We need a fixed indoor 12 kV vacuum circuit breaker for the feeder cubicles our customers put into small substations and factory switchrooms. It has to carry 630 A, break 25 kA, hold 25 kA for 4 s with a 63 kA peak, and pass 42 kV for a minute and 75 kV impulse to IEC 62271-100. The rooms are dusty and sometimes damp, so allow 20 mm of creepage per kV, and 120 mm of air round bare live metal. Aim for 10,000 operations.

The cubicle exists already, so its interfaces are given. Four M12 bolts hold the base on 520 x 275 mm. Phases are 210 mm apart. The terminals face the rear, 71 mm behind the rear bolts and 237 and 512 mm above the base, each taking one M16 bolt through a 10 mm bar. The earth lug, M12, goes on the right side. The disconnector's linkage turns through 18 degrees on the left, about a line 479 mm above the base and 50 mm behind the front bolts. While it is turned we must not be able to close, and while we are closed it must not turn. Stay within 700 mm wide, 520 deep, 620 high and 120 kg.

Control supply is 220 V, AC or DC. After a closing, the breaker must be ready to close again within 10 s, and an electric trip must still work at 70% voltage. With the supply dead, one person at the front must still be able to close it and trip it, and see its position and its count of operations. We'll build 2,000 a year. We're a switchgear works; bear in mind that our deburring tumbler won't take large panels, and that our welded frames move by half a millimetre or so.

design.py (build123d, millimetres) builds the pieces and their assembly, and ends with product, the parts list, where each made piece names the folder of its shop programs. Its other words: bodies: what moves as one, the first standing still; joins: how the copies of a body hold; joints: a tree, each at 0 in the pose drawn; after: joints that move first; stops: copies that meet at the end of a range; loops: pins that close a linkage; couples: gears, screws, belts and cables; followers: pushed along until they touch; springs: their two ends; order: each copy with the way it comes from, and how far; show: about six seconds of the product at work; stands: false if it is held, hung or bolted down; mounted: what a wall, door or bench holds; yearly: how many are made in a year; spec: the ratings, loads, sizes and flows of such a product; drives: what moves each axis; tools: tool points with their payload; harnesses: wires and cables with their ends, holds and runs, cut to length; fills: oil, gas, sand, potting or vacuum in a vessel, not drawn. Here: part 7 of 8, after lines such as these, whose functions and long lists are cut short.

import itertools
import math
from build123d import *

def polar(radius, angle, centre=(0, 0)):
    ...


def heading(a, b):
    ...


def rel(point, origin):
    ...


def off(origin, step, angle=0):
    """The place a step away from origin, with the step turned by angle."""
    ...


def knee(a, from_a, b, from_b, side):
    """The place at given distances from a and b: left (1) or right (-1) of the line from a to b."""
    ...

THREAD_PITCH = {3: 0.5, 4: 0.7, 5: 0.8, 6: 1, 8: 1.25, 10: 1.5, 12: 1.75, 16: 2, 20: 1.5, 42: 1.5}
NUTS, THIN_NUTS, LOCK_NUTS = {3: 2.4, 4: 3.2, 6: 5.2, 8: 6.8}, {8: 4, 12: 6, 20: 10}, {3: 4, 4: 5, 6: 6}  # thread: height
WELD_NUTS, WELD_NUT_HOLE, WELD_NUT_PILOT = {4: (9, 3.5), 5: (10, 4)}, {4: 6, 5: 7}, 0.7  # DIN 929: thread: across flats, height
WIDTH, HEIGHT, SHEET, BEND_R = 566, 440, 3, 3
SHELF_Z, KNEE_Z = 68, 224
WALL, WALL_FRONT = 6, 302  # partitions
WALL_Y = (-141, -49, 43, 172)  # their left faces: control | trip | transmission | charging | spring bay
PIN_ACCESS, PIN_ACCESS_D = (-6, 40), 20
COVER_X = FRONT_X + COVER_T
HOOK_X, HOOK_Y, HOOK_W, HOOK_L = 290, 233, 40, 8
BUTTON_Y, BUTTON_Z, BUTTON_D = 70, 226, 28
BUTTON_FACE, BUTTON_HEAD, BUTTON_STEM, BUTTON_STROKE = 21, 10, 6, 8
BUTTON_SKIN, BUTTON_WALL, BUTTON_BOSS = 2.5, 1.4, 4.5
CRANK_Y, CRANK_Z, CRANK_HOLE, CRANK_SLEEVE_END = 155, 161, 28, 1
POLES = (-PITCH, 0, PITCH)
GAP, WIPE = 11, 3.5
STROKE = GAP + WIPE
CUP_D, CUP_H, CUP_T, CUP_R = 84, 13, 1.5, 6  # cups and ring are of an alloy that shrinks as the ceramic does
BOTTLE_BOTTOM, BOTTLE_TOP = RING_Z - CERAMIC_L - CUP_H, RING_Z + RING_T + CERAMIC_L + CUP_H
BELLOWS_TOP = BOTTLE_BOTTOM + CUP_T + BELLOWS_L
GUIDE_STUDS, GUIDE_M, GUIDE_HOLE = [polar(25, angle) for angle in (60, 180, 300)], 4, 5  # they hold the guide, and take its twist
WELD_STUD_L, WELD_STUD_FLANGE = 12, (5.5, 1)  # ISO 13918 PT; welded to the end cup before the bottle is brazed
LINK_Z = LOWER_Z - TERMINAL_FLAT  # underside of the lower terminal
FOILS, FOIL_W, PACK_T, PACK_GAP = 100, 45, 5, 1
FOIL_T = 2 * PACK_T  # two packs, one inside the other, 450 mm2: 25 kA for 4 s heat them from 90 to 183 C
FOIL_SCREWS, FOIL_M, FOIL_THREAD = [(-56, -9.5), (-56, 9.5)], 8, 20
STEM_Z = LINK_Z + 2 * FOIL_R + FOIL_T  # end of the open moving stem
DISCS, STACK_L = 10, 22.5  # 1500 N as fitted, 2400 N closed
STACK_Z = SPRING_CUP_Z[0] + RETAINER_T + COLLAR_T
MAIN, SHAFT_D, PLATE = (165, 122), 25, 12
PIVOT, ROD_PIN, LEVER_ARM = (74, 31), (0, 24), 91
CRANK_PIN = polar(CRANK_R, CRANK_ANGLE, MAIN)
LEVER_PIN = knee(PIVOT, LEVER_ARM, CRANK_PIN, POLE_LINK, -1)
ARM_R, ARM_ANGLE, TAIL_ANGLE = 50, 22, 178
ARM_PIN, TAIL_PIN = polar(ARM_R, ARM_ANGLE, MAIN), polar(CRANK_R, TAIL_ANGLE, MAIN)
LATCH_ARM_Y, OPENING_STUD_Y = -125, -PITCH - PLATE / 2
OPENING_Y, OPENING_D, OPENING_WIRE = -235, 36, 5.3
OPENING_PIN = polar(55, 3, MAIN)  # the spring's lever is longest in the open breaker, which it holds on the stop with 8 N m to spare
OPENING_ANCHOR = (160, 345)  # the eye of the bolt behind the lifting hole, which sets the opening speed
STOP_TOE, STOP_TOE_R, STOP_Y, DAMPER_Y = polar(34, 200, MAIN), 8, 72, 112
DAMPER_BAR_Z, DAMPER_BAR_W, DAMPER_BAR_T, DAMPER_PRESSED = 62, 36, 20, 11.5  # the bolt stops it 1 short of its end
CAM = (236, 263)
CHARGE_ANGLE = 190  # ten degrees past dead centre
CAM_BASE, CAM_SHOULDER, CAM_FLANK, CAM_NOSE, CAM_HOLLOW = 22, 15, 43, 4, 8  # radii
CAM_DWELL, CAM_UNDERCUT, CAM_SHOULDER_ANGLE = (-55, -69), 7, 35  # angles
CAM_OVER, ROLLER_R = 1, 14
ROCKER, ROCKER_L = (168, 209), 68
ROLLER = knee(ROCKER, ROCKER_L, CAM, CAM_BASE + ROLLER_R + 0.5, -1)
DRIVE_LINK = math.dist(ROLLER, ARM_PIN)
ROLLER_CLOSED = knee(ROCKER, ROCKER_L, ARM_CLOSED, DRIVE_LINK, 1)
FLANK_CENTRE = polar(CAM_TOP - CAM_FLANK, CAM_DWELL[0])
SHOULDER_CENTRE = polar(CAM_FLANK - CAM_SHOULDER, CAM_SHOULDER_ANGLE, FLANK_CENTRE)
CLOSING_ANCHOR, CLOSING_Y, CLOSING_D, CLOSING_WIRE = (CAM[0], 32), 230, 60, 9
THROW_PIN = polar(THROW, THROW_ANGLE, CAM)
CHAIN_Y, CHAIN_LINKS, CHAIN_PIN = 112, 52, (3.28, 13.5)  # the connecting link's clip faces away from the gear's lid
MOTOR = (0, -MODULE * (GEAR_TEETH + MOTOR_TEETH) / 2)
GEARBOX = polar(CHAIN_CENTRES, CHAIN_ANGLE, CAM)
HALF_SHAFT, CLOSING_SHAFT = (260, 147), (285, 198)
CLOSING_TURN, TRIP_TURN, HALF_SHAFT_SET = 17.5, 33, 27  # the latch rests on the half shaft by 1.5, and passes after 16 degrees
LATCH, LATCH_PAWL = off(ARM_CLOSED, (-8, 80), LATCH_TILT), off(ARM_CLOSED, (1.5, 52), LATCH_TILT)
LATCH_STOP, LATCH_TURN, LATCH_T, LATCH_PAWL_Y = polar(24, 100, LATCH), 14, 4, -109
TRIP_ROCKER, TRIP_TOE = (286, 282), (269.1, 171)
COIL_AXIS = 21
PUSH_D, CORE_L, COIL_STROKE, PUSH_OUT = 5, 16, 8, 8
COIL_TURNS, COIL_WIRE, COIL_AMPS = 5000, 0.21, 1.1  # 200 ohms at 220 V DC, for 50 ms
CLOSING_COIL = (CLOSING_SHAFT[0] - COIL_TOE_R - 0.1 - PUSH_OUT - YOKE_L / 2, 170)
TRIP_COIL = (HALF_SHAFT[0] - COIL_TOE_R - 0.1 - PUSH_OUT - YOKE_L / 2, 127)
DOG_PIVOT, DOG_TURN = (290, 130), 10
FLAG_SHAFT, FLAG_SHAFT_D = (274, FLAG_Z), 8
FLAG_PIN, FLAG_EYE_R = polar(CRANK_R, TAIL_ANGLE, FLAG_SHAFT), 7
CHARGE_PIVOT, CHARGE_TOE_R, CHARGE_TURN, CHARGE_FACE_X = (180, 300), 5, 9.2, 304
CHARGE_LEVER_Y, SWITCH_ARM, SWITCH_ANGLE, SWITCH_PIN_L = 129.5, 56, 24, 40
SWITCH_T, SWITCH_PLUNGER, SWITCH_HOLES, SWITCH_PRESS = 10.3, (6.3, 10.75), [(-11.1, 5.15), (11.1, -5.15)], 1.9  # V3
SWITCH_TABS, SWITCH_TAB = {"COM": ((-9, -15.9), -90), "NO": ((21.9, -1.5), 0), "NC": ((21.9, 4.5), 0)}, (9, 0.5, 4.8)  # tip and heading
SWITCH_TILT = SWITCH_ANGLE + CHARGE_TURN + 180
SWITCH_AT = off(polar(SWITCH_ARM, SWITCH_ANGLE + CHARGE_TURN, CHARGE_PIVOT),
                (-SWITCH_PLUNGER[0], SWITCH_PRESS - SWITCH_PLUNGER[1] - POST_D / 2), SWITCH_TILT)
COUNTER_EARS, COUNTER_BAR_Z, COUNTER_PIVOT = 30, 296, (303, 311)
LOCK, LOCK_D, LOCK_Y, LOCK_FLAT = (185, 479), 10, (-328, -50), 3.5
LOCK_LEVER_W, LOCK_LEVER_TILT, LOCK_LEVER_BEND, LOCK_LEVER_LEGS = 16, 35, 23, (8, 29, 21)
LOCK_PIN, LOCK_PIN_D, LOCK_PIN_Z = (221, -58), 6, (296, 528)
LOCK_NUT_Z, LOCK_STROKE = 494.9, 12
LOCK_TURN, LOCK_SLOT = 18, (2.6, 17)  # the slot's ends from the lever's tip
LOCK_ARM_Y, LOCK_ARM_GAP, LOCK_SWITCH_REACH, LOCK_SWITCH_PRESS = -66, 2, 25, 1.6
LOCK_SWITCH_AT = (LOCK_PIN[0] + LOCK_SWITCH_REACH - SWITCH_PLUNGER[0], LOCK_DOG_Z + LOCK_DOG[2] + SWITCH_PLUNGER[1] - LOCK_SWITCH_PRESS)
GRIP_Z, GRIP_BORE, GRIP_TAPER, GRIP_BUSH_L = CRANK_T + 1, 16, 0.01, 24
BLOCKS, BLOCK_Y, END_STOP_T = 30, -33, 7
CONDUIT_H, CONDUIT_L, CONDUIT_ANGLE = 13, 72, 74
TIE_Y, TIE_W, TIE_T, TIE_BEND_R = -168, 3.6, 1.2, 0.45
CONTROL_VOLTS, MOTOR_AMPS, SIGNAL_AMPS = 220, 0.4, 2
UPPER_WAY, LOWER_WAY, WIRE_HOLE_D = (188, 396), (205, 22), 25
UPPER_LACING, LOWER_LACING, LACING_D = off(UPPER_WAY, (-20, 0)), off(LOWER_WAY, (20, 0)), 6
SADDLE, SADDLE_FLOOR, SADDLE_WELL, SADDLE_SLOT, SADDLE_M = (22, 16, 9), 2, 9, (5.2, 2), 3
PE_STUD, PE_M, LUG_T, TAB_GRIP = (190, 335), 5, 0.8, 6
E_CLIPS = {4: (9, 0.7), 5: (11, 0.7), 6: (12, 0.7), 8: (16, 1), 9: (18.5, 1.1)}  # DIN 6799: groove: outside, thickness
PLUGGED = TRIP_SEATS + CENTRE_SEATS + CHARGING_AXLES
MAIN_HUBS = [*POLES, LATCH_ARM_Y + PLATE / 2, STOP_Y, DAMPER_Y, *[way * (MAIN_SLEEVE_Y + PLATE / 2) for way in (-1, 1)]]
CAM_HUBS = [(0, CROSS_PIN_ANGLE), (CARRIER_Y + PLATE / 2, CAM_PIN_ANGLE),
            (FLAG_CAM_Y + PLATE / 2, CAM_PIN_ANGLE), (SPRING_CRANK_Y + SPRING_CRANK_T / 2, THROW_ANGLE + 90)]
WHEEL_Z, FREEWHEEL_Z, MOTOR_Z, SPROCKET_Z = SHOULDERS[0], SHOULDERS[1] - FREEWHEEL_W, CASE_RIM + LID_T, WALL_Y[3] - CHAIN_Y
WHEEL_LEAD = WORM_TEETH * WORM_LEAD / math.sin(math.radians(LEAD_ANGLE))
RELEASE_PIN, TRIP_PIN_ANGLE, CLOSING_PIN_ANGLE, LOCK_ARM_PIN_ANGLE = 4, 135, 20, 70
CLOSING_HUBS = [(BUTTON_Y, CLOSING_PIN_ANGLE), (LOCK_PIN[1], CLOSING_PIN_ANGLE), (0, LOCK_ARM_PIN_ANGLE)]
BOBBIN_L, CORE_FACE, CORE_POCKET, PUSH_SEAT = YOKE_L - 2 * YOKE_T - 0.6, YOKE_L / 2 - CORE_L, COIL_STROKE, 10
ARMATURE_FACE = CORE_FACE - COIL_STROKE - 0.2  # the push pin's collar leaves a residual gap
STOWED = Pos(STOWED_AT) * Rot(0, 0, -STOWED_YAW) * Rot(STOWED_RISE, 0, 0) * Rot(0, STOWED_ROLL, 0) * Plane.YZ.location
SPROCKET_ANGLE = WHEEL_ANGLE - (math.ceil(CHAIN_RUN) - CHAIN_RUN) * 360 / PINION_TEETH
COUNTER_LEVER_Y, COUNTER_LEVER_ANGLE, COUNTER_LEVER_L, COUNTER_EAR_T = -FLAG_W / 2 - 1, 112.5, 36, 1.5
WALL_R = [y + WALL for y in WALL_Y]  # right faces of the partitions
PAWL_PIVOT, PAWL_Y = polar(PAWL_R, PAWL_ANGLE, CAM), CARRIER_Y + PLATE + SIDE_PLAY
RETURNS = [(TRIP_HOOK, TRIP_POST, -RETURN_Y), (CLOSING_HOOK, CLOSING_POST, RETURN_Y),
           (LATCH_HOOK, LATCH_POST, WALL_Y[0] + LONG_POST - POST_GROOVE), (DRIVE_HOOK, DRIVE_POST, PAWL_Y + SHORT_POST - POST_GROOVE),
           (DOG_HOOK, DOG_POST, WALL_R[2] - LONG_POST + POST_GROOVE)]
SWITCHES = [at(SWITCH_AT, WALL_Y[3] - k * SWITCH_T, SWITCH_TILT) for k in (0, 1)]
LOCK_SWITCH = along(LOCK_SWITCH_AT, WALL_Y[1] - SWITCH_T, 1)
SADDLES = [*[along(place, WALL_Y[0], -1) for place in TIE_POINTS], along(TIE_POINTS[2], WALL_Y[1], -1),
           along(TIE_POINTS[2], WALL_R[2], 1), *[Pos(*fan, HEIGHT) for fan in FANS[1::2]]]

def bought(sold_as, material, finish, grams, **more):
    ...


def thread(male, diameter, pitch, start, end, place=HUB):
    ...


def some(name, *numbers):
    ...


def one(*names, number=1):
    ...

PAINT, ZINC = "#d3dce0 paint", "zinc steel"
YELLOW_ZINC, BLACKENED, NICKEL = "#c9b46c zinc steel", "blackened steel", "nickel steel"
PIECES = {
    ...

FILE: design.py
    "Washer M8": bought("conical spring washer M8, DIN 6796, 8.4 x 18 x 2", "spring steel", ZINC, 3.1),
    "Safety washer M12": bought("serrated conical safety washer S12, 13 x 18 x 1.1", "spring steel", BLACKENED, 1),
    "Contact spring": bought("stack of 10 disc springs DIN 2093 B, 40 x 20.4 x 1.5, 2620 N, free length 26.5",
                             "spring steel 51CrV4", BLACKENED, 110),
    "Lock washer M5": bought("spring lock washer M5, DIN 127 B, 5.1 x 9.2 x 1.2", "spring steel", BLACKENED, 0.4),
    "Lock washer M4": bought("spring lock washer M4, DIN 127 B, 4.1 x 7.6 x 0.9", "spring steel", ZINC, 0.19),
    "Lock washer M3": bought("spring lock washer M3, DIN 127 B, 3.1 x 6.2 x 0.8", "spring steel", ZINC, 0.11),
    "Safety washer M6": bought("serrated conical safety washer S6, 6.4 x 10 x 0.7", "spring steel", BLACKENED, 0.25),
    "Earthing washer": bought("conical contact washer M5 with teeth that pierce paint, 5.1 x 10 x 1", "spring steel", ZINC, 0.45),
    **{f"Weld nut M{size}": bought(f"hexagon weld nut DIN 929 M{size}, unplated", "mild steel", PAINT, grams,
                                   threads=[thread(False, size, THREAD_PITCH[size], -WELD_NUT_PILOT, WELD_NUTS[size][1])])
       for size, grams in ((4, 1.6), (5, 2.2))},
    "Guide stud": bought("weld stud M4 x 12, ISO 13918 PT, stainless A2-50", "stainless steel 304", "stainless steel", 1.05,
                         threads=[thread(True, GUIDE_M, THREAD_PITCH[GUIDE_M], 2, WELD_STUD_L)]),
    "Interlock nut": bought("all-metal lock nut DIN 980 V M6, copper-plated", "steel", "copper", 2.5,
                            threads=[thread(False, LOCK_PIN_D, THREAD_PITCH[LOCK_PIN_D], 0, LOCK_NUTS[LOCK_PIN_D])]),
    "Terminal bolt": {"bought": "ISO4017 M16x35", "finish": YELLOW_ZINC},
    "Washer M16": {"bought": "ISO7089 M16", "finish": YELLOW_ZINC},
    **{name: {"bought": "BEARING 6005"} for name in ("Inner ring", "Outer ring")},
    **{f"Clip {root}": {"bought": f"DIN6799 {root}"} for root in E_CLIPS},
    **{f"Washer M{size}": {"bought": f"ISO7089 M{size}"} for size in (3, 4, 5, 10, 12)},
    # lever, rail, saddle, hub and set screws, stem and rod studs go in with thread locker, which is not listed as a join
    **{name: {"bought": standard, "finish": ZINC} for name, standard in (
        ("Foot bolt", "ISO4017 M10x35"), ("Earth bolt", "ISO4017 M12x20"), ("Stop bolt", "ISO4017 M12x60"),
        ("Anchor bolt", "ISO4017 M8x80"),
        ("Clevis nut", "ISO4035 M12x1.5"), ("Tension nut", "ISO4032 M8"), ("Tension lock nut", "ISO4035 M8"),
        ("Stop nut", "ISO4035 M12"), ("Damper nut", "ISO4035 M20x1.5"), ("Stem screw", "ISO4762 M12x40"),
        ("Link screw", "ISO4762 M8x30"), ("Case screw", "ISO4762 M6x16"), ("Lid screw", "ISO4762 M5x16"), ("Lid dowel", "ISO2338 4x12"),
        ("Bracket screw", "ISO4762 M5x12"), ("Screw M5", "ISO4762 M5x10"), ("Lever screw", "ISO4762 M4x16"), ("Screw M4", "ISO4762 M4x12"),
        ("Coil screw", "ISO4762 M3x12"), ("Switch screw", "ISO4762 M3x35"), ("Switch nut", "ISO10511 M3"), ("Pan screw", "ISO7045 M4x8"),
        ("Saddle screw", "ISO7045 M3x6"), ("Tapping screw", "TAPPING 3.9x9.5"), ("Box screw", "TAPPING 3.9x13"),
        ("Interlock screw", "ISO4762 M3x25"), ("Stem stud", "ISO4026 M12x60"), ("Guide nut", "ISO10511 M4"),
        ("Board screw", "TAPPING 2.9x9.5"), ("Set screw", "ISO4026 M5x6"), ("Hub screw", "ISO4026 M6x8"), ("Switch pin", "ISO2338 5x40"))},
}

# What moves as one, and what is joined

PHASES = (1, 2, 3)
PARTITIONS = one("Control partition", "Trip partition", "Closing partition", "Gear partition")
UNDER_SHELL = some("Shelf bar", *range(1, 7)) + some("Weld nut M5", 1, 2, 3, 4) + some("Weld nut M4", 1, 2, 3)
PLUGS = [*some("Hole plug 16", *range(1, len(PLUGGED) + 1)), "Hole plug 60-1"]
MAIN_SCREWS = some("Hub screw", *range(1, len(MAIN_HUBS) + 1))
CAM_PINS, CLOSING_PINS = some("Spring pin 6", 1, 2, 3, 4), some("Spring pin 4", 2, 3, 4)
# rollers turn on their pins, and clipped pins float in their eyes; each is listed with the body that carries it
BODIES = {
    "frame": [],
    "main shaft": one("Main shaft", "Pole crank", "Drive crank", "Opening crank", "Shaft arm", "Opening stud", "Roller stud",
                      "Latch roller", "Needle bearing", "Flag stud") + some("Stop arm", 1, 2)
    + some("Inner ring", 1, 2) + some("Circlip", 1, 2) + some("Journal sleeve", 1, 2) + MAIN_SCREWS
    + some("Link pin", 1, 2, 3, 7) + some("Clip 8", 1, 2, 3, 7, 22) + ["Clip 5-3"],
    "rocker": one("Short tube", "Roller pin", "Cam roller") + some("Rocker plate", 1, 2) + ["Clip 8-14", "Needle bearing-3"],
    "drive link": some("Drive link", 1, 2),
    "chain wheel": one("Ratchet hub", "Chain wheel") + some("Bush 25", 4, 5),
    "cam shaft": one("Cam shaft", "Closing cam", "Pawl carrier", "Pawl stud", "Flag cam",
                     "Spring crank", "Throw pin", "Throw inner ring", "Throw outer ring", "Spring sheave", "Backstop inner ring")
    + some("Circlip", 3, 4) + ["Washer M12-2", "Clip 9-5", "Needle bearing-2"]
    + CAM_PINS + ["Inner ring-3", "Roller stud-2", "Latch roller-2", "Clip 8-23", "Clip 6-3", "Long post-2"],
    "drive pawl": ["Drive pawl-1", "Short post-4"],
    # the freewheel is locked, as the motor drives it; under the hand crank it slips, and its gear stands still
    "sprocket shaft": one("Sprocket shaft", "Freewheel", "Freewheel gear", "Motor key", "Motor sprocket", "Set screw"),
    "motor shaft": one("Motor output", "Motor pinion") + ["Spring pin 4-5"],
    "hand shaft": one("Hand shaft", "Worm", "Worm pin"),
    "worm wheel": one("Worm wheel", "Roller clutch", "Wheel ring"),
    "half shaft": one("Half shaft", "Trip lever", "Stop pin", "Spring pin 4") + ["Short post-5"] + some("Clip 9", 1, 2),
    "closing shaft": one("Closing shaft", "Closing lever", "Blocking arm", "Lock arm")
    + ["Short post-6", "Stop pin-2"] + CLOSING_PINS + some("Clip 9", 3, 4),
    "closing lock": ["Closing lock-1", "Short tube-4", "Long post-3"],
    "trip rocker": ["Trip rocker-1", "Short tube-3"],
    "latch": some("Latch plate", 1, 2) + ["Short tube-2", "Latch pin-1", "Clip 6-4"],
    "latch pawl": ["Latch pawl-1", "Short post-3"],
    "open button": one("Open button", "Button stem", "Clip 5"),
    "close button": ["Close button-1", "Button stem-2", "Clip 5-2"],
    "trip armature": one("Armature", "Push pin", "Clip 4"),
    "closing armature": one("Armature", "Push pin", "Clip 4", number=2),
    "flag shaft": one("Flag shaft", "Flag crank", "Position flag", "Interlock arm", "Switch rotor")
    + some("Spring pin 3", 1, 2, 3) + some("Clip 6", 1, 2) + ["Flag stud-2", "Clip 5-4"],
    "flag rod": ["Flag rod-1"],
    "counter lever": ["Counter lever-1"],
    "charge flag": one("Charge flag", "Long tube", "Switch pin"),
    "motor switch": ["Switch plunger-1"],
    "ready switch": ["Switch plunger-2"],
    "interlock switch": ["Switch plunger-3"],
    "damper": ["Damper rod-1"],
    "interlock": ["Interlock rod-1"] + some("Interlock lever", 1, 2) + some("Lever screw", 1, 2) + some("Clip 8", 24, 25),
    "interlock pin": one("Interlock pin", "Interlock nut", "Interlock spring", "Interlock dog", "Spring pin 2") + ["Clip 5-5"],
    "crank grip": one("Crank grip", "Grip bush"),
    **{f"pole link {k}": some("Pole link", k, k + 3) for k in PHASES},
    **{f"lever {k}": [f"Pole lever-{k}"] + one("Link pin", "Lever pin", "Clip 8", number=k + 3) + [f"Clip 8-{k + 10}"] for k in PHASES},
    **{f"plunger {k}": one("Plunger", "Clevis", "Clevis nut", number=k) for k in PHASES},
    **{f"contact {k}": one("Contact", "Contact cup", "Contact support", "Moving stem", "Bellows shield",
                           "Stem stud", "Pressure washer", "Stem washer", "Stem nut", "Rod stud",
                           "Insulating rod", "Spring cup", "Spring retainer", number=k) for k in PHASES},
}


def joined(how, base, *others):
    return [[other, base, how] for other in others]


def pole_joins(k):
    low, high = k, k + 3
    return [
        *joined("braze", f"Centre ring-{k}", *some("Ceramic", low, high), *some("Vapour shield", low, high)),
        *[[f"{a}-{n}", f"{b}-{n}", "braze"]
          for a, b in (("End cup", "Ceramic"), ("Contact", "Contact cup"), ("Contact support", "Contact cup")) for n in (low, high)],
        *joined("braze", f"Fixed stem-{k}", *one("End cup", "Contact cup", number=high), f"End shield-{k}"),
        *joined("braze", f"Moving stem-{k}", *one("Contact cup", "Bellows shield", number=low)),
        [f"Bellows-{k}", f"End cup-{low}", "braze"],  # its other end is brazed to the moving stem's shield, in another body
        *joined("weld", f"End cup-{low}", *some("Guide stud", *range(k, 10, 3))),
        [f"Terminal plug-{k}", f"Upper terminal-{k}", "press"],
        [f"Silicone sleeve-{k}", f"Ceramic-{high}", "overmould"],
        *[[f"Pole body-{k}", insert, "overmould"]
          for insert in one("Silicone sleeve", "Fixed stem", "Upper terminal", "Lower terminal", number=k)
          + some("Foot insert", *range(k, 13, 3))],
        *[[f"Insulating rod-{k}", insert, "overmould"] for insert in one("Rod stud", "Spring cup", number=k)],
    ]


JOINS = [
    *joined("weld", "Floor-1", *one("Left side plate", "Right side plate"), *PARTITIONS,
            *some("Lever bracket", *range(1, 7)), *some("Anchor boss", 1, 2), *some("Fixing pad", 1, 2, 3, 4)),
    *joined("weld", "Floor-1", *some("Weld nut M5", 5, 6)),
    *joined("weld", "Frame shell-1", *UNDER_SHELL, *some("Guide boss", *PHASES)),
    *joined("weld", "Frame shell-1", *one("Floor", "Left side plate", "Right side plate"),
            *PARTITIONS, *some("Lever bracket", *range(1, 7)), "Spring bracket-1"),
    *joined("weld", "Left side plate-1", "Bearing housing-1", "Spring bracket-1", *some("Side boss", 1, 2)),
    *joined("weld", "Right side plate-1", "Bearing housing-2", "Earth boss-1", *some("Side boss", 3, 4)),
    *joined("weld", "Trip partition-1", "Cam housing-1", "Counter bar-1", "Pin guide-1"),
    *joined("weld", "Closing partition-1", "Counter bar-1", "Damper bar-1"),
    *joined("weld", "Gear partition-1", "Backstop housing-1", "Damper bar-1"),
    *[[bar, wall, "weld"] for bar in some("Lacing bar", 1, 2) for wall in one("Control partition", "Gear partition")],
    *joined("weld", "Short tube-1", *some("Rocker plate", 1, 2)),
    *joined("weld", "Short tube-2", *some("Latch plate", 1, 2)),
    *joined("weld", "Charge flag-1", "Long tube-1", "Switch pin-1"),
    ["Crank socket-1", "Crank arm-1", "weld"],
    ["Crank spindle-1", "Crank arm-1", "stake"],
    ["Trip rocker-1", "Short tube-3", "weld"],
    ["Closing lock-1", "Short tube-4", "weld"],
    ["Chain wheel-1", "Ratchet hub-1", "weld"],
    ["Throw pin-1", "Spring crank-1", "weld"],
    *[[f"Bush 25-{k}", f"Guide boss-{k}", "press"] for k in PHASES],
    *[[f"Needle bearing-{k}", f"Latch roller-{k}", "press"] for k in (1, 2)],
    ["Needle bearing-3", "Cam roller-1", "press"],
    *joined("press", "Control partition-1", "Bush 12-1", "Bush 8-1", "Long post-1"),

    *joined("press", "Trip partition-1", "Bush 35-1", "Bush 12-2", "Bush 12-3", "Bush 8-2", "Short post-1"),
    *joined("press", "Closing partition-1", "Bush 35-2", "Bush 12-4", "Short post-2", "Long post-4"),
    *joined("press", "Gear case-1", "Bush 15-1", *some("Bush 12", 5, 6), *some("Lid dowel", 1, 2)),
    *[[pin, seat, "press"] for pin, seat in (
        ("Bush 15-2", "Gear lid-1"), ("Roller clutch-1", "Worm wheel-1"), ("Sprocket shaft-1", "Freewheel-1"),
        ("Freewheel-1", "Freewheel gear-1"), ("Worm pin-1", "Hand shaft-1"), ("Wheel ring-1", "Worm wheel-1"),
        ("Spring pin 4-5", "Motor output-1"))],
    *joined("press", "Ratchet hub-1", *some("Bush 25", 4, 5)),
    ["Inner ring-2", "Main shaft-1", "press"],
    *joined("press", "Cam shaft-1", "Backstop inner ring-1", *CAM_PINS),
    *joined("press", "Closing shaft-1", *CLOSING_PINS),
    *joined("press", "Flag shaft-1", *some("Spring pin 3", 1, 2, 3)),
    *joined("press", "Shaft arm-1", "Roller stud-1", "Flag stud-1"),
    *joined("press", "Pawl carrier-1", "Roller stud-2", "Pawl stud-1", "Long post-2"),
    *joined("press", "Trip lever-1", "Short post-5", "Stop pin-1"),
    *joined("press", "Closing lever-1", "Short post-6", "Stop pin-2"),
    *[[pin, seat, "press"] for pin, seat in (
        ("Spring pin 4-1", "Half shaft-1"), ("Opening stud-1", "Opening crank-1"), ("Spring pin 2-1", "Interlock pin-1"),
        ("Throw pin-1", "Throw inner ring-1"), ("Throw outer ring-1", "Spring sheave-1"),
        ("Flag stud-2", "Flag crank-1"), ("Short post-3", "Latch pawl-1"), ("Short post-4", "Drive pawl-1"),
        ("Button stem-1", "Open button-1"), ("Button stem-2", "Close button-1"),
        ("Long post-3", "Closing lock-1"), ("Grip bush-1", "Crank grip-1"))],
    *[[f"Outer ring-{k}", f"Bearing housing-{k}", "press"] for k in (1, 2)],
    ["Outer ring-3", "Cam housing-1", "press"],
    ["Backstop outer ring-1", "Backstop housing-1", "press"],
    *[[f"{pin}-{k}", f"{seat}-{k}", how]
      for pin, seat, how in (("Coil core", "Coil yoke", "stake"), ("Push pin", "Armature", "press")) for k in (1, 2)],
    *[[f"Winding-{k}", f"Bobbin-{k}", "linked"] for k in (1, 2)],
    *[[tab, f"{piece}-{k}", how] for k in (1, 2) for tab in some("Coil tab", 2 * k - 1, 2 * k)
      for piece, how in (("Bobbin", "press"), ("Winding", "solder"))],
    ["Shaft cap-1", "Left side plate-1", "snap"],
    *joined("snap", "Right side plate-1", "Shaft cap-2", *PLUGS),
    ["Conduit elbow-1", "Frame shell-1", "snap"],
    ["Conduit-1", "Conduit elbow-1", "snap"],
    *joined("clamp", "Terminal rail-1", *some("End stop", 1, 2)),
    ["Terminal cover-1", "Terminal block-1", "clamp"],  # it clips on all the blocks alike
    ["Cable tie-1", "Crank arm-1", "tie"],
    *[join for k in PHASES for join in pole_joins(k)],
]

# Motion


def spot(place, y=0):
    return [place[0], y, place[1]]


def hinge(body, place, y, span=None, on="frame", way=1, name=None, **more):
    """A hinge across the breaker, anticlockwise in the side view for way 1."""
    return {"name": name or body, "type": "hinge", "on": on, "moves": body, "at": spot(place, y),
            "axis": [0, -way, 0], **({"range": span} if span else {}), **more}


def slide(body, point, axis, span, on="frame", **more):
    return {"name": body, "type": "slide", "on": on, "moves": body, "at": point, "axis": axis, "range": span, **more}


def follower(joint, *between, toward=-1):
    return {"joint": joint, "between": list(between), "toward": toward}


def spring(copy, first, start, second, end):
    return {"copy": copy, "from": [first, start], "to": [second, end]}


def closing_stroke(turn):
    """How far the cam's shoulder or flank has swung the main shaft, a turn on from the charged position."""
    for centre, radius in ((FLANK_CENTRE, CAM_FLANK), (SHOULDER_CENTRE, CAM_SHOULDER)):
        centre = off(CAM, centre, CHARGE_ANGLE + turn)
        wheel = knee(ROCKER, ROCKER_L, centre, radius + ROLLER_R + 0.15, -1)
        if heading(centre, wheel) % 360 < CAM_SHOULDER_ANGLE + CHARGE_ANGLE + turn % 360:
            break
    return round(ARM_ANGLE - heading(MAIN, knee(MAIN, ARM_R, wheel, DRIVE_LINK, -1)), 1)


AHEAD, BEHIND, RIGHT = [1, 0, 0], [-1, 0, 0], [0, 1, 0]
LEFT, ABOVE, BELOW = [0, -1, 0], [0, 0, 1], [0, 0, -1]
GRIP_WAY, SOCKET_WAY = list(Plane(STOWED).z_dir), list(-Plane(STOWED).z_dir)
COIL_Y = WALL_R[2] + COIL_AXIS
OVER_SWING = closing_stroke(heading(CAM, ROLLER_CLOSED) - CAM_DWELL[0] - CHARGE_ANGLE)  # a little past closed, so that the latch drops in
JOINTS = [
    # the chain wheel turns all round, one way, and its tooth takes the cam shaft along for this range; the cam shaft
    # runs in the frame's bearings, and overruns the tooth as it closes
    hinge("chain wheel", CAM, CHAIN_Y, [0, CHARGE_ANGLE], name="charge"),
    hinge("cam shaft", CAM, CHAIN_Y, on="chain wheel", name="close",
          after={"charge": CHARGE_ANGLE, "close button": BUTTON_STROKE, "main shaft": OVER_SWING}),
    hinge("drive pawl", PAWL_PIVOT, PAWL_Y, [0, 20], on="cam shaft", way=-1),
    hinge("sprocket shaft", GEARBOX, WALL_Y[3] - FREEWHEEL_Z),
    hinge("motor shaft", off(GEARBOX, MOTOR), WALL_Y[3] - MOTOR_Z),
    hinge("worm wheel", GEARBOX, CRANK_Y),
    {"name": "hand shaft", "type": "hinge", "on": "frame", "moves": "hand shaft", "at": [GEARBOX[0], CRANK_Y, CRANK_Z], "axis": AHEAD},
    hinge("main shaft", MAIN, 0, [0, OVER_SWING], way=-1),
    hinge("drive link", ARM_PIN, 0, [0, 45], on="main shaft"),
    hinge("rocker", ROCKER, 0, [0, 32], way=-1),
    hinge("latch", LATCH, LATCH_PAWL_Y, [0, LATCH_TURN], after={"open button": BUTTON_STROKE}),
    hinge("latch pawl", LATCH_PAWL, LATCH_PAWL_Y, [0, 22], on="latch"),
    hinge("trip rocker", TRIP_ROCKER, -BUTTON_Y, [0, 9], way=-1),
    hinge("half shaft", HALF_SHAFT, -BUTTON_Y, [0, TRIP_TURN]),
    hinge("closing shaft", CLOSING_SHAFT, 0, [0, CLOSING_TURN]),
    hinge("closing lock", DOG_PIVOT, 0, [0, DOG_TURN + 0.3]),
    hinge("flag rod", TAIL_PIN, LATCH_ARM_Y, [0, OVER_SWING], on="main shaft"),
    hinge("flag shaft", FLAG_SHAFT, LATCH_ARM_Y, [0, OVER_SWING], way=-1),
    hinge("counter lever", COUNTER_PIVOT, COUNTER_LEVER_Y, [0, 60]),
    hinge("charge flag", CHARGE_PIVOT, CHARGE_LEVER_Y, [0, CHARGE_TURN + 0.3]),
    hinge("interlock", LOCK, TIE_Y, [0, LOCK_TURN], way=-1),
    {"name": "crank grip", "type": "hinge", "on": "frame", "moves": "crank grip",
     "at": list(Plane(STOWED).offset(GRIP_Z + GRIP_BUSH_L / 2).origin), "axis": GRIP_WAY},
    slide("interlock pin", [*LOCK_PIN, HEIGHT], BELOW, [0, LOCK_STROKE + 1]),
    slide("damper", spot(STOP_TOE, DAMPER_Y), ABOVE, [0, DAMPER_PRESSED]),
    *[slide(body, [COVER_X, way * BUTTON_Y, BUTTON_Z], BEHIND, [0, BUTTON_STROKE])
      for body, way in (("open button", -1), ("close button", 1))],
    *[slide(body, spot(place, way * COIL_Y), AHEAD, [0, COIL_STROKE])
      for body, place, way in (("trip armature", TRIP_COIL, -1), ("closing armature", CLOSING_COIL, 1))],
    *[slide(body, spot(off(SWITCH_AT, SWITCH_PLUNGER, SWITCH_TILT), WALL_Y[3] - (k + 0.5) * SWITCH_T),
            spot(polar(1, SWITCH_TILT - 90)), [0, 2.2]) for k, body in enumerate(("motor switch", "ready switch"))],
    slide("interlock switch", [LOCK_PIN[0] + LOCK_SWITCH_REACH, WALL_Y[1] - SWITCH_T / 2, LOCK_SWITCH_AT[1]],
          BELOW, [0, LOCK_SWITCH_PRESS]),
]
LOOPS = [{"between": ["drive link", "rocker"], "at": spot(ROLLER), "axis": RIGHT},
         {"between": ["flag rod", "flag shaft"], "at": spot(FLAG_PIN, LATCH_ARM_Y), "axis": RIGHT}]
FOLLOWERS = [
    follower("drive pawl", "Drive pawl-1", "Ratchet hub-1", "Long axle-1"),
    follower("latch pawl", "Latch pawl-1", "Latch roller-1"),
    follower("trip rocker", "Trip rocker-1", "Button stem-1"),
    follower("half shaft", "Trip lever-1", "Trip rocker-1", "Push pin-1"),
    follower("closing shaft", "Closing lever-1", "Button stem-2", "Push pin-2"),
    follower("closing lock", "Closing lock-1", "Drive crank-1", "Lock arm-1", toward=1),
    follower("counter lever", "Counter lever-1", "Position flag-1"),
    follower("charge flag", "Charge flag-1", "Flag cam-1"),
    follower("motor switch", "Switch plunger-1", "Switch pin-1"),
    follower("ready switch", "Switch plunger-2", "Switch pin-1"),
    follower("damper", "Damper rod-1", "Stop arm-2", toward=1),
    follower("interlock pin", "Interlock nut-1", "Interlock lever-2"),
    follower("interlock switch", "Switch plunger-3", "Interlock dog-1", toward=1),
]
SPRINGS = [
    spring("Closing spring-1", "frame", spot(CLOSING_ANCHOR, CLOSING_Y), "cam shaft", spot(THROW_PIN, CLOSING_Y)),
    spring("Opening spring-1", "frame", spot(OPENING_ANCHOR, OPENING_Y), "main shaft", spot(OPENING_PIN, OPENING_Y)),
    spring("Interlock spring-1", "frame", [*LOCK_PIN, HEIGHT], "interlock pin", [*LOCK_PIN, LOCK_NUT_Z]),
    *[spring(copy, first, spot(hook, y), second, spot(place, y)) for (hook, place, y), (copy, first, second) in zip(RETURNS, (
        ("Return spring-1", "frame", "half shaft"), ("Return spring-2", "frame", "closing shaft"),
        ("Latch spring-1", "frame", "latch pawl"), ("Return spring-3", "cam shaft", "drive pawl"),
        ("Return spring-4", "frame", "closing lock")))],
    *[spring(f"Button spring-{k}", "frame", [COVER_X + BUTTON_FACE - BUTTON_HEAD - BUTTON_STROKE, y, BUTTON_Z],
             body, [COVER_X + BUTTON_FACE - BUTTON_SKIN, y, BUTTON_Z])
      for k, body, y in ((1, "open button", -BUTTON_Y), (2, "close button", BUTTON_Y))],
    *[spring(f"Armature spring-{k}", "frame", [x + CORE_FACE + CORE_POCKET, y, z], body, [x + ARMATURE_FACE, y, z])
      for k, body, (x, z), y in ((1, "trip armature", TRIP_COIL, -COIL_Y), (2, "closing armature", CLOSING_COIL, COIL_Y))],
]
for k, y in zip(PHASES, POLES):
    JOINTS += [hinge(f"pole link {k}", CRANK_PIN, y, [0, 61], on="main shaft"), hinge(f"lever {k}", PIVOT, y, [0, 11.5], way=-1),
               slide(f"plunger {k}", [0, y, SHELF_Z], ABOVE, [0, STROKE + 0.5]),
               slide(f"contact {k}", [0, y, STACK_Z], ABOVE, [-WIPE - 0.5, 0], on=f"plunger {k}")]
    LOOPS += [{"between": [f"pole link {k}", f"lever {k}"], "at": spot(LEVER_PIN, y), "axis": RIGHT},
              {"between": [f"plunger {k}", f"lever {k}"], "at": spot(ROD_PIN, y), "axis": RIGHT, "type": "slot", "along": AHEAD}]
    FOLLOWERS += [follower(f"contact {k}", f"Contact-{k}", f"Contact-{k + 3}", toward=1)]
    SPRINGS += [spring(f"Contact spring-{k}", f"plunger {k}", [0, y, STACK_Z], f"contact {k}", [0, y, STACK_Z + STACK_L]),
                spring(f"Bellows-{k}", "frame", [0, y, BOTTLE_BOTTOM + CUP_T], f"contact {k}", [0, y, BELLOWS_TOP]),
                *[spring(f"{pack}-{k}", "frame", [FOIL_SCREWS[0][0], y, LINK_Z - out], f"contact {k}", [0, y, STEM_Z - FOIL_T + out])
                  for pack, out in (("Flexible link", FOIL_T), ("Inner flexible link", PACK_T))]]
STOPS = [{"joint": joint, "at": value, "between": pair} for joint, value, *pair in (
    ("main shaft", 0, "Stop arm-1", "Stop bolt-1"),
    ("latch", 0, "Latch plate-1", "Short axle-4"), ("latch", LATCH_TURN, "Latch plate-1", "Short axle-4"),
    ("open button", 0, "Clip 5-1", "Fascia-1"), ("open button", BUTTON_STROKE, "Open button-1", "Fascia-1"),
    ("close button", 0, "Clip 5-2", "Fascia-1"), ("close button", BUTTON_STROKE, "Close button-1", "Fascia-1"))]

# Order of assembly


def put(names, way=None, travel=40, **more):
    return {"put": [names] if isinstance(names, str) else names, **({"from": way, "travel": travel} if way else {}), **more}


def from_front(names, way, travel):
    """In from the open front, with a last move against way."""
    return put(names, path=[[travel * part for part in way], [200, 0, 0]])


def group(name, *steps):
    return {"group": name, "steps": list(steps)}


def slant(angle):
    return spot(polar(1, angle))


def pole_steps(k):
    high, studs = k + 3, range(k, 10, 3)
    return [
        group(f"lower cup {k}", put(f"End cup-{k}"), put(some("Guide stud", *studs), BELOW)),
        group(f"moving end {k}", put(f"Moving stem-{k}"),
              *[put(copy, ABOVE) for copy in one("Contact cup", "Contact support", "Contact", number=k)],
              *[put(copy, BELOW, 140) for copy in (*one("Bellows shield", "Bellows", number=k), f"@lower cup {k}")]),
        group(f"fixed end {k}", put(f"Fixed stem-{k}"),
              *[put(copy, BELOW, 80)
                for copy in (f"End cup-{high}", f"End shield-{k}", *one("Contact cup", "Contact support", "Contact", number=high))]),
        group(f"clevis {k}", put(f"Clevis-{k}"), put(f"Clevis nut-{k}", ABOVE)),
        group(f"rod {k}", put(one("Spring cup", "Rod stud", number=k)), put(f"Insulating rod-{k}", in_place="poured"),
              *[put(copy, BELOW, 80) for copy in one("Contact spring", "Plunger", "Spring retainer", number=k)],
              put(f"@clevis {k}", BELOW)),
        group(f"link {k}", put(f"Flexible link-{k}"), put(f"Inner flexible link-{k}", BEHIND, 110)),
        group(f"pole {k}", put(f"Centre ring-{k}"),
              *[put(copy, way, 90) for n, way in ((k, BELOW), (high, ABOVE)) for copy in one("Vapour shield", "Ceramic", number=n)],
              put(f"@moving end {k}", BELOW, 90), put(f"@fixed end {k}", ABOVE, 90),
              put(f"Silicone sleeve-{k}", in_place="poured"),
              put(f"Upper terminal-{k}", ABOVE), put(f"Safety washer M12-{k}", ABOVE),
              put(f"Stem screw-{k}", ABOVE, 70), put(f"Terminal plug-{k}", ABOVE),
              put([f"Lower terminal-{k}", *some("Foot insert", *range(k, 13, 3))], BELOW),
              put(f"Pole body-{k}", in_place="poured"),
              put(f"Stem guide-{k}", BELOW, 250), *[put(some(name, *studs), BELOW, 230) for name in ("Washer M4", "Guide nut")],
              put(f"Stem stud-{k}", BELOW, 220), put(f"@link {k}", BELOW, 210),
              put(some("Washer M8", k, high), BELOW, 170), put(some("Link screw", k, high), BELOW, 180),
              *[put(copy, BELOW, 190) for copy in one("Pressure washer", "Stem washer", "Stem nut", number=k)],
              put(f"@rod {k}", BELOW, 190)),
        put(f"@pole {k}", ABOVE, 560),
    ]


def coil_steps(k, way, lift):
    return [
        group(f"coil {k}", put(f"Bobbin-{k}"), put(some("Coil tab", 2 * k - 1, 2 * k), BELOW),
              put(f"Winding-{k}", in_place="wound"), put(f"Coil yoke-{k}", way, 50),
              put(f"Coil core-{k}", BEHIND, 60), put(f"Armature spring-{k}", BEHIND, 60),
              put(f"Push pin-{k}", BEHIND, 70), put(f"Armature-{k}", BEHIND), put(f"Clip 4-{k}", ABOVE)),
        put(f"@coil {k}", path=[[0, 0, lift], [130, 0, 0]]),
        *[put(some(name, 2 * k - 1, 2 * k), way, 20) for name in ("Washer M3", "Lock washer M3", "Coil screw")],
    ]


INTO_BACK_WALL = [[SHEET, 0, 0], [0, 0, -450]]
FRAME_STEPS = [
    put("Floor-1"), put(some("Weld nut M5", 5, 6), BEHIND),
    put([*one("Left side plate", "Right side plate"), *some("Anchor boss", 1, 2)], ABOVE), put(some("Fixing pad", 1, 2, 3, 4), ABOVE),
    put(["Bearing housing-2", *some("Side boss", 1, 2)], LEFT), put(["Bearing housing-1", *some("Side boss", 3, 4), "Earth boss-1"], RIGHT),
    group("shell", put("Frame shell-1"), put([*UNDER_SHELL, *some("Lever bracket", *range(1, 7))], BELOW, 70),
          put(some("Guide boss", *PHASES), ABOVE), put(PARTITIONS[1:], path=INTO_BACK_WALL), put(some("Lacing bar", 1, 2), LEFT, 330),
          put("Control partition-1", path=INTO_BACK_WALL), put("Cam housing-1", RIGHT), put(one("Backstop housing", "Pin guide"), LEFT),
          put("Damper bar-1", BELOW, 90), put("Counter bar-1", AHEAD)),
    put("@shell", ABOVE, 450), put("Spring bracket-1", AHEAD, 180),
    put(some("Bush 25", 1, 2, 3), ABOVE), put(["Bush 35-1", "Bush 12-1", "Bush 12-3", "Bush 8-2", "Short post-1", "Long post-4"], LEFT, 25),
    put(["Bush 35-2", "Bush 12-2", "Bush 12-4", "Bush 8-1", "Short post-2", "Long post-1"], RIGHT, 25),
    put(one("Inner ring", "Outer ring", number=3), RIGHT), put("Bore circlip-1", RIGHT),
    put([*some("Grommet", *range(1, 7)), *some("Tie saddle", 1, 2, 3, 4)], LEFT, 25),
    put(some("Saddle screw", 1, 2, 3, 4), LEFT, 25), put("Tie saddle-5", RIGHT, 25), put("Saddle screw-5", RIGHT, 25),
]
LINKAGE_STEPS = [
    put(some("Pole lever", *PHASES), path=[[60, 0, 0], [0, 0, 14], [60, 0, 0], [0, 0, 12], [220, 0, 0]]),
    put("Lever pin-1", LEFT, 100), put("Lever pin-3", RIGHT, 100),
    put("Lever pin-2", path=[[0, -95, 0], [-20, 0, 0], [0, 0, -60]]), put(some("Clip 8", 8, 9, 10), AHEAD, 20),
    *[group(f"roller {k}", put(f"Latch roller-{k}"), put(f"Needle bearing-{k}", RIGHT)) for k in (1, 2)],
    group("latch arm", put("Shaft arm-1"), put("Roller stud-1", RIGHT), put("Flag stud-1", LEFT),
          put("@roller 1", RIGHT), put("Flag rod-1", LEFT), put(["Clip 8-22", "Clip 5-3"], AHEAD)),
    group("left crank", put("Opening crank-1"), put("Opening stud-1", LEFT)),
    from_front("Journal sleeve-1", RIGHT, 36), from_front("Journal sleeve-2", LEFT, 36),
    put(["@latch arm", "@left crank", "Drive crank-1", "Pole crank-1", *some("Stop arm", 1, 2)], AHEAD, 200),
    put("Main shaft-1", RIGHT, WIDTH),
    from_front(MAIN_SCREWS, ABOVE, 30),
    put("Circlip-2", LEFT), put(one("Inner ring", "Outer ring"), LEFT), put("Circlip-1", LEFT), put("Shaft cap-1", LEFT),
    put(one("Inner ring", "Outer ring", number=2), RIGHT), put("Shaft cap-2", RIGHT),
    put(some("Pole link", *range(1, 7)), path=[[60, 0, -10], [15, 0, 15], [95, 0, 0]]),
    put(some("Link pin", 1, 2, 4, 5), LEFT, 28), put(some("Link pin", 3, 6), RIGHT, 28), put(some("Clip 8", *range(1, 7)), AHEAD),
    group("stop", put("Stop bolt-1"), put("Stop nut-1", ABOVE, 60)), put("@stop", BELOW, 110),
    put(one("Damper", "Damper rod"), BELOW, 110), put("Damper nut-1", BELOW, 70),
]
CHARGING_STEPS = [
    put(one("Microswitch", "Switch plunger", number=3), LEFT, 20), put(some("Washer M3", 11, 12), LEFT),
    put(some("Interlock screw", 1, 2), LEFT),
    from_front(some("Washer M3", 9, 10), RIGHT, 10), from_front(some("Switch nut", 3, 4), RIGHT, 10),
    group("flag crank", put("Flag crank-1"), put("Flag stud-2", LEFT)),
    from_front("@flag crank", RIGHT, 10), put(one("Position flag", "Interlock arm"), AHEAD, 90), put("Flag shaft-1", RIGHT, 450),
    from_front(some("Spring pin 3", 1, 2, 3), BELOW, 25), put([*some("Clip 6", 1, 2), "Clip 5-4"], AHEAD, 12),
    group("cam roller", put("Cam roller-1"), put("Needle bearing-3", RIGHT)),
    group("rocker", put("Short tube-1"), put("Rocker plate-1", LEFT), put("Rocker plate-2", RIGHT),
          put(some("Drive link", 1, 2), AHEAD), put("@cam roller", AHEAD),
          put("Roller pin-1", LEFT), put("Clip 8-14", AHEAD)),
    put("@rocker", AHEAD, 170), put("Short axle-1", RIGHT, 105), from_front("Link pin-7", LEFT, 27), put(some("Clip 8", 7, 15), AHEAD),
    *coil_steps(1, RIGHT, 20), *coil_steps(2, LEFT, -3),
    group("charge flag", put("Charge flag-1"), put(one("Long tube", "Switch pin"), RIGHT, 90)),
    put(one("Microswitch", "Switch plunger"), LEFT),
    put(one("Microswitch", "Switch plunger", number=2), LEFT), put(some("Washer M3", 5, 6), LEFT),
    put(some("Switch screw", 1, 2), LEFT), put(some("Washer M3", 7, 8), RIGHT), put(some("Switch nut", 1, 2), RIGHT),
    put("@charge flag", path=[[0, 0, 2], [20, 0, 0], [0, 0, 3], [180, 0, 0]]),
    put(some("Long axle", 1, 2), RIGHT, 250), put(some("Clip 8", 20, 21), AHEAD, 20),
    group("ratchet", put("Ratchet hub-1"), put("Chain wheel-1", RIGHT), put("Bush 25-4", LEFT), put("Bush 25-5", RIGHT)),
    group("carrier", put("Pawl carrier-1"), put(["Pawl stud-1", "Long post-2"], RIGHT),
          put("Roller stud-2", LEFT), put("@roller 2", LEFT), put("Drive pawl-1", RIGHT),
          put("Short post-4", RIGHT), put(["Clip 8-23", "Clip 6-3"], AHEAD), put("@ratchet", RIGHT), put("Return spring-3", ABOVE)),
    put(["@carrier", "Closing cam-1"], AHEAD, 130), put("Flag cam-1", AHEAD, 130), put("Cam shaft-1", RIGHT, 340), put("Circlip-3", LEFT),
    put(one("Backstop inner ring", "Backstop outer ring"), RIGHT, 50), put("Circlip-4", RIGHT),
    group("sheave", put("Spring sheave-1"), put(one("Throw inner ring", "Throw outer ring"), RIGHT)),
    group("spring crank", put("Spring crank-1"), put("Throw pin-1", RIGHT), put("@sheave", RIGHT),
          put("Washer M12-2", RIGHT), put("Clip 9-5", AHEAD)),
    put("@spring crank", path=[[0, 20, 0], [150, 0, 0]]),
    *[from_front(pin, slant(angle), 62) for pin, (y, angle) in zip(CAM_PINS, CAM_HUBS)],
    group("worm wheel", put("Worm wheel-1"), put("Roller clutch-1", RIGHT), put("Wheel ring-1", RIGHT)),
    group("sprocket shaft", put("Freewheel gear-1"), put("Freewheel-1", LEFT), put("Sprocket shaft-1", RIGHT, 60)),
    group("gear lid", put("Gear lid-1"), put("Bush 15-2", RIGHT)),
    group("motor", put(one("Gear motor", "Motor output")), put("Motor pinion-1", RIGHT), put("Spring pin 4-5", ABOVE, 50)),
    group("charging gear", put("Gear case-1"), put(["Bush 15-1", *some("Lid dowel", 1, 2)], LEFT, 50),
          *[put(f"Bush 12-{k}", path=[[10 * way, 0, 0], [0, -50, 0]]) for k, way in ((5, -1), (6, 1))],
          put("Worm-1", LEFT, 50), put("Hand shaft-1", AHEAD, 90), put("Worm pin-1", LEFT, 50),
          put("@worm wheel", LEFT, 50, lead=-WHEEL_LEAD, at=spot(GEARBOX, CRANK_Y)),
          put("@sprocket shaft", LEFT, 50), put("@gear lid", LEFT, 50),
          put(some("Lock washer M5", 6, 7, 8, 9), LEFT), put(some("Lid screw", 1, 2, 3, 4), LEFT),
          put("Motor key-1", slant(SPROCKET_ANGLE)), put("Motor sprocket-1", LEFT), put("Set screw-1", slant(SPROCKET_ANGLE)),
          put("@motor", LEFT, 60), *[put(some(name, 1, 2, 3, 4), LEFT, 150) for name in ("Lock washer M4", "Screw M4")]),
]
RELEASE_STEPS = [
    group("latch", put("Short tube-2"), put("Latch plate-1", LEFT), put("Latch plate-2", RIGHT, 60),
          put("Latch pawl-1", BEHIND, 60), put("Short post-3", LEFT), put("Latch pin-1", RIGHT),
          put("Clip 6-4", AHEAD)),
    from_front("@latch", BELOW, 4), put(some("Short axle", 2, 4), LEFT, 105), put(some("Clip 8", 16, 18), BEHIND, 20),
    group("trip lever", put("Trip lever-1"), put("Stop pin-1", LEFT), put("Short post-5", RIGHT)),
    put("@trip lever", path=[[0, -8, 0], [70, 0, 0]]),
    put("Half shaft-1", LEFT, 260), put("Spring pin 4-1", slant(TRIP_PIN_ANGLE + 180), 25), put(some("Clip 9", 1, 2), AHEAD),
    group("closing lock", put("Short tube-4"), put("Closing lock-1", RIGHT, 60), put("Long post-3", RIGHT)),
    put("@closing lock", AHEAD, 110), put("Short axle-5", RIGHT, 105), put("Clip 8-19", AHEAD, 20), put("Return spring-4", AHEAD, 90),
    group("closing lever", put("Closing lever-1"), put("Stop pin-2", RIGHT), put("Short post-6", LEFT)),
    put("@closing lever", path=[[0, 8, 0], [100, 0, 0]]), put("Blocking arm-1", AHEAD, 100),
    from_front("Lock arm-1", LEFT, 20),
    put("Closing shaft-1", RIGHT, 360),
    *[put(pin, slant(angle)) for pin, (y, angle) in zip(CLOSING_PINS, CLOSING_HUBS)], put(some("Clip 9", 3, 4), AHEAD),
    group("trip rocker", put("Short tube-3"), put("Trip rocker-1", RIGHT)),
    put("@trip rocker", AHEAD, 60), put("Short axle-3", LEFT, 105), put("Clip 8-17", BELOW, 20),
    put(some("Return spring", 1, 2), AHEAD, 60), put("Latch spring-1", AHEAD, 100),
    put("@charging gear", AHEAD, 120), *[put(some(name, 1, 2, 3), RIGHT, 25) for name in ("Safety washer M6", "Case screw")],
    put("Chain-1", in_place="opened"),
    group("eye bolt", put("Eye bolt-1"), put("Tension lock nut-1", ABOVE, 50)),
    from_front("@eye bolt", BELOW, 40), from_front("Tension nut-1", ABOVE, 32),
    put(one("Closing spring", "Opening spring"), AHEAD, 180),
    from_front("Anchor bar-1", ABOVE, 13), put(some("Washer M8", 7, 8), BELOW), put(some("Anchor bolt", 1, 2), BELOW, 100),
    put(PLUGS, RIGHT),
]
SWITCH_STEPS = [
    put(one("Auxiliary switch", "Switch rotor"), path=[[0, -18, 0], [80, 0, 0]]),
    *[put(some(name, 5, 6), RIGHT, 20) for name in ("Lock washer M4", "Screw M4")],
    put(one("Counter", "Counter lever"), path=[[0, -7, 0], [40, 0, 0]]),
    put(some("Lock washer M4", 7, 8), AHEAD), put(some("Pan screw", 4, 5), AHEAD),
    group("board box", put("Board box-1"), put("Control board-1", RIGHT), put(some("Board screw", 1, 2, 3, 4), RIGHT)),
    put("@board box", AHEAD, 130), put(some("Box screw", 1, 2, 3), LEFT),
]
POLE_STEPS = [
    *[step for k in PHASES for step in pole_steps(k)],
    *[put(some(name, *range(1, 13)), BELOW, 100) for name in ("Washer M10", "Lock washer M10", "Foot bolt")],
    *[put(f"Lever pin-{k}", path=[[0, 30 * way, 0], spot(rel(PIN_ACCESS, ROD_PIN)), [0, 70 * way, 0]]) for k, way in ((4, -1), (6, 1))],
    put("Lever pin-5", path=[[0, -95, 0], [0, 0, -60]]), put(some("Clip 8", 11, 12, 13), BELOW),
    *[put(some(name, *range(1, 7)), BEHIND) for name in ("Washer M16", "Lock washer M16", "Terminal bolt")],
    put("Washer M12-1", RIGHT), put("Safety washer M12-4", RIGHT), put("Earth bolt-1", RIGHT),
]
TOP_STEPS = [
    put("Interlock dog-1", path=[[0, -30, 0], [110, 0, 0]]), put("Interlock pin-1", ABOVE, 160), put("Spring pin 2-1", LEFT, 25),
    put("Clip 5-5", BEHIND, 15), put("Interlock spring-1", ABOVE, 100), put("Interlock nut-1", ABOVE),
    put("Conduit elbow-1", ABOVE), put("Conduit-1", [*polar(1, CONDUIT_ANGLE), 0]),
    put(["Terminal rail-1", *some("Tie saddle", 6, 7)], ABOVE), put(some("Pan screw", 1, 2, 3) + some("Saddle screw", 6, 7), ABOVE),
    *[put(copy, RIGHT, 330) for copy in ("End stop-1", *some("Terminal block", *range(1, BLOCKS + 1)), "End stop-2")],
    *[from_front(copy, RIGHT, 25) for copy in ("Washer M5-1", "Lock washer M5-5", "Screw M5-3")], put("Terminal cover-1", ABOVE),
    put(some("Interlock bracket", 1, 2), ABOVE), *[put(some(name, 1, 2, 3, 4), ABOVE) for name in ("Lock washer M5", "Bracket screw")],
    put("Interlock rod-1", LEFT, 240), put(some("Clip 8", 24, 25), AHEAD),
    put(some("Interlock lever", 1, 2), ABOVE), put(some("Lever screw", 1, 2), slant(LOCK_LEVER_TILT + 90)),
    *[group(name, put(head), put(f"Button stem-{k}", BEHIND), put(f"Button spring-{k}", BEHIND))
      for k, name, head in ((1, "open button", "Open button-1"), (2, "close button", "Close button-1"))],
    group("cover", put("Fascia-1"), put(["@open button", "@close button"], AHEAD, 50), put(some("Clip 5", 1, 2), RIGHT, 12),
          put("Front cover-1", BEHIND), put(some("Tapping screw", *range(1, 7)), BEHIND)),
    put("@cover", path=[[0, 0, HOOK_L - 1], [60, 0, 0]]), *[put(some(name, 1, 2), AHEAD) for name in ("Earthing washer", "Screw M5")],
    group("spindle", put("Grip bush-1"), put("Crank spindle-1", GRIP_WAY)),
    group("hand crank", put("Crank arm-1"), put("Crank socket-1", SOCKET_WAY), put("@spindle", GRIP_WAY), put("Crank grip-1", GRIP_WAY)),
    put("@hand crank", path=[[20, 0, 0], [0, 0, 100]]), put("Cable tie-1", in_place="tied"),
]

# Main circuit, each phase 12 kV 630 A: upper terminal, fixed stem, contacts, moving stem, flexible link, lower terminal.
# Its earth is the M12 bolt on the right side plate.
# Control circuits, 220 V AC or DC from the panel, which fuses the motor at 1 A slow and the others at 2 A; by the strip's terminals:
#   1      protective earth, to a screw of its own in the first partition
#   2, 3   gear motor 0.4 A, through the first microswitch, which changes over to terminal 8 when the spring is charged, and bridge D1
#   4, 5   trip coil 1.1 A, through a make contact of the auxiliary switch and bridge D2
#   6, 7   closing coil 1.1 A, through bridge D3, the anti-pumping relay, the second microswitch (charged), the third (interlock free)
#          and a break contact of the auxiliary switch; varistor RV4 lies across the coil, and takes its energy when one of them opens
#   9-20   three make and three break contacts for the panel; the other ten terminals are left for optional releases

WIRE, EARTH_WIRE, SIGNAL_DECKS = "0.75 mm2 black", "2.5 mm2 green-yellow", (3, 4, 5)
WIRES = [
    ["PE", "X1.1", "earth.1", EARTH_WIRE],
    *[[*wire, WIRE, MOTOR_AMPS] for wire in (
        ("MOTOR_L", "X2.1", "S1 COM.1"), ("MOTOR_ON", "S1 NC.1", "J1.1"), ("MOTOR_N", "X3.1", "J1.2"),
        ("CHARGED", "S1 NO.1", "X8.1"), ("MOTOR-", "J2.3", "motor.1"), ("MOTOR+", "J2.4", "motor.2"))],
    *[[*wire, WIRE, COIL_AMPS] for wire in (
        ("TRIP_L", "X4.1", "make rear.1"), ("TRIP_ON", "make front.1", "J1.3"),
        ("TRIP_N", "X5.1", "J1.4"), ("TRIP-", "J2.5", "tab 1.1"), ("TRIP+", "J2.6", "tab 2.1"),
        ("CLOSE_L", "X6.1", "J1.5"), ("CLOSE_N", "X7.1", "J1.6"), ("CLOSE+", "J2.8", "make rear.2"), ("HOLD", "make front.2", "J2.10"),
        ("CLOSE_OUT", "J2.9", "S2 COM.1"), ("READY", "S2 NO.1", "S3 COM.1"), ("FREE", "S3 NO.1", "break rear.1"),
        ("CLOSE_COIL", "break front.1", "J2.1"), ("CLOSE_COIL", "J2.2", "tab 3.1"), ("CLOSE-", "J2.7", "tab 4.1"))],
    *[[f"{kind}_{deck}_{row}".upper(), f"{kind} {row}.{deck}", f"X{terminal}.1", WIRE, SIGNAL_AMPS]
      for terminal, (kind, deck, row) in enumerate(itertools.product(("make", "break"), SIGNAL_DECKS, ("rear", "front")), 9)],
]
WIRED = 8 + 4 * len(SIGNAL_DECKS)


def wire_end(copy, by, place, out, **more):
    return {"on": copy, "by": by, "at": list(place), "out": out, **more}


def switch_tab(k, name):
    tip, angle = SWITCH_TABS[name]
    seat = Plane([*SWITCHES, LOCK_SWITCH][k - 1] * Location((*tip, SWITCH_T / 2), angle) * Pos(X=-TAB_GRIP))
    return wire_end(f"Microswitch-{k}", "spade 4.8", seat.origin, list(seat.x_dir), row=RIGHT)


def saddle_tie(k, bundle):
    seat = Plane(SADDLES[k - 1]).offset(SADDLE[2] + bundle / 2)
    return {"tie": f"Tie saddle-{k}", "at": list(seat.origin), "along": list(seat.y_dir)}


def bar_tie(k, y, bundle):
    bar, way = ((UPPER_LACING, UPPER_WAY), (LOWER_LACING, LOWER_WAY))[k - 1]
    return {"tie": f"Lacing bar-{k}", "at": spot(polar((LACING_D + bundle) / 2, heading(bar, way), bar), y), "along": RIGHT}


def through(way, *walls):
    return [spot(way, WALL_Y[k - 1] + WALL / 2) for k in walls]


def tied(*via):
    return {"via": list(via), "cover": "ties"}
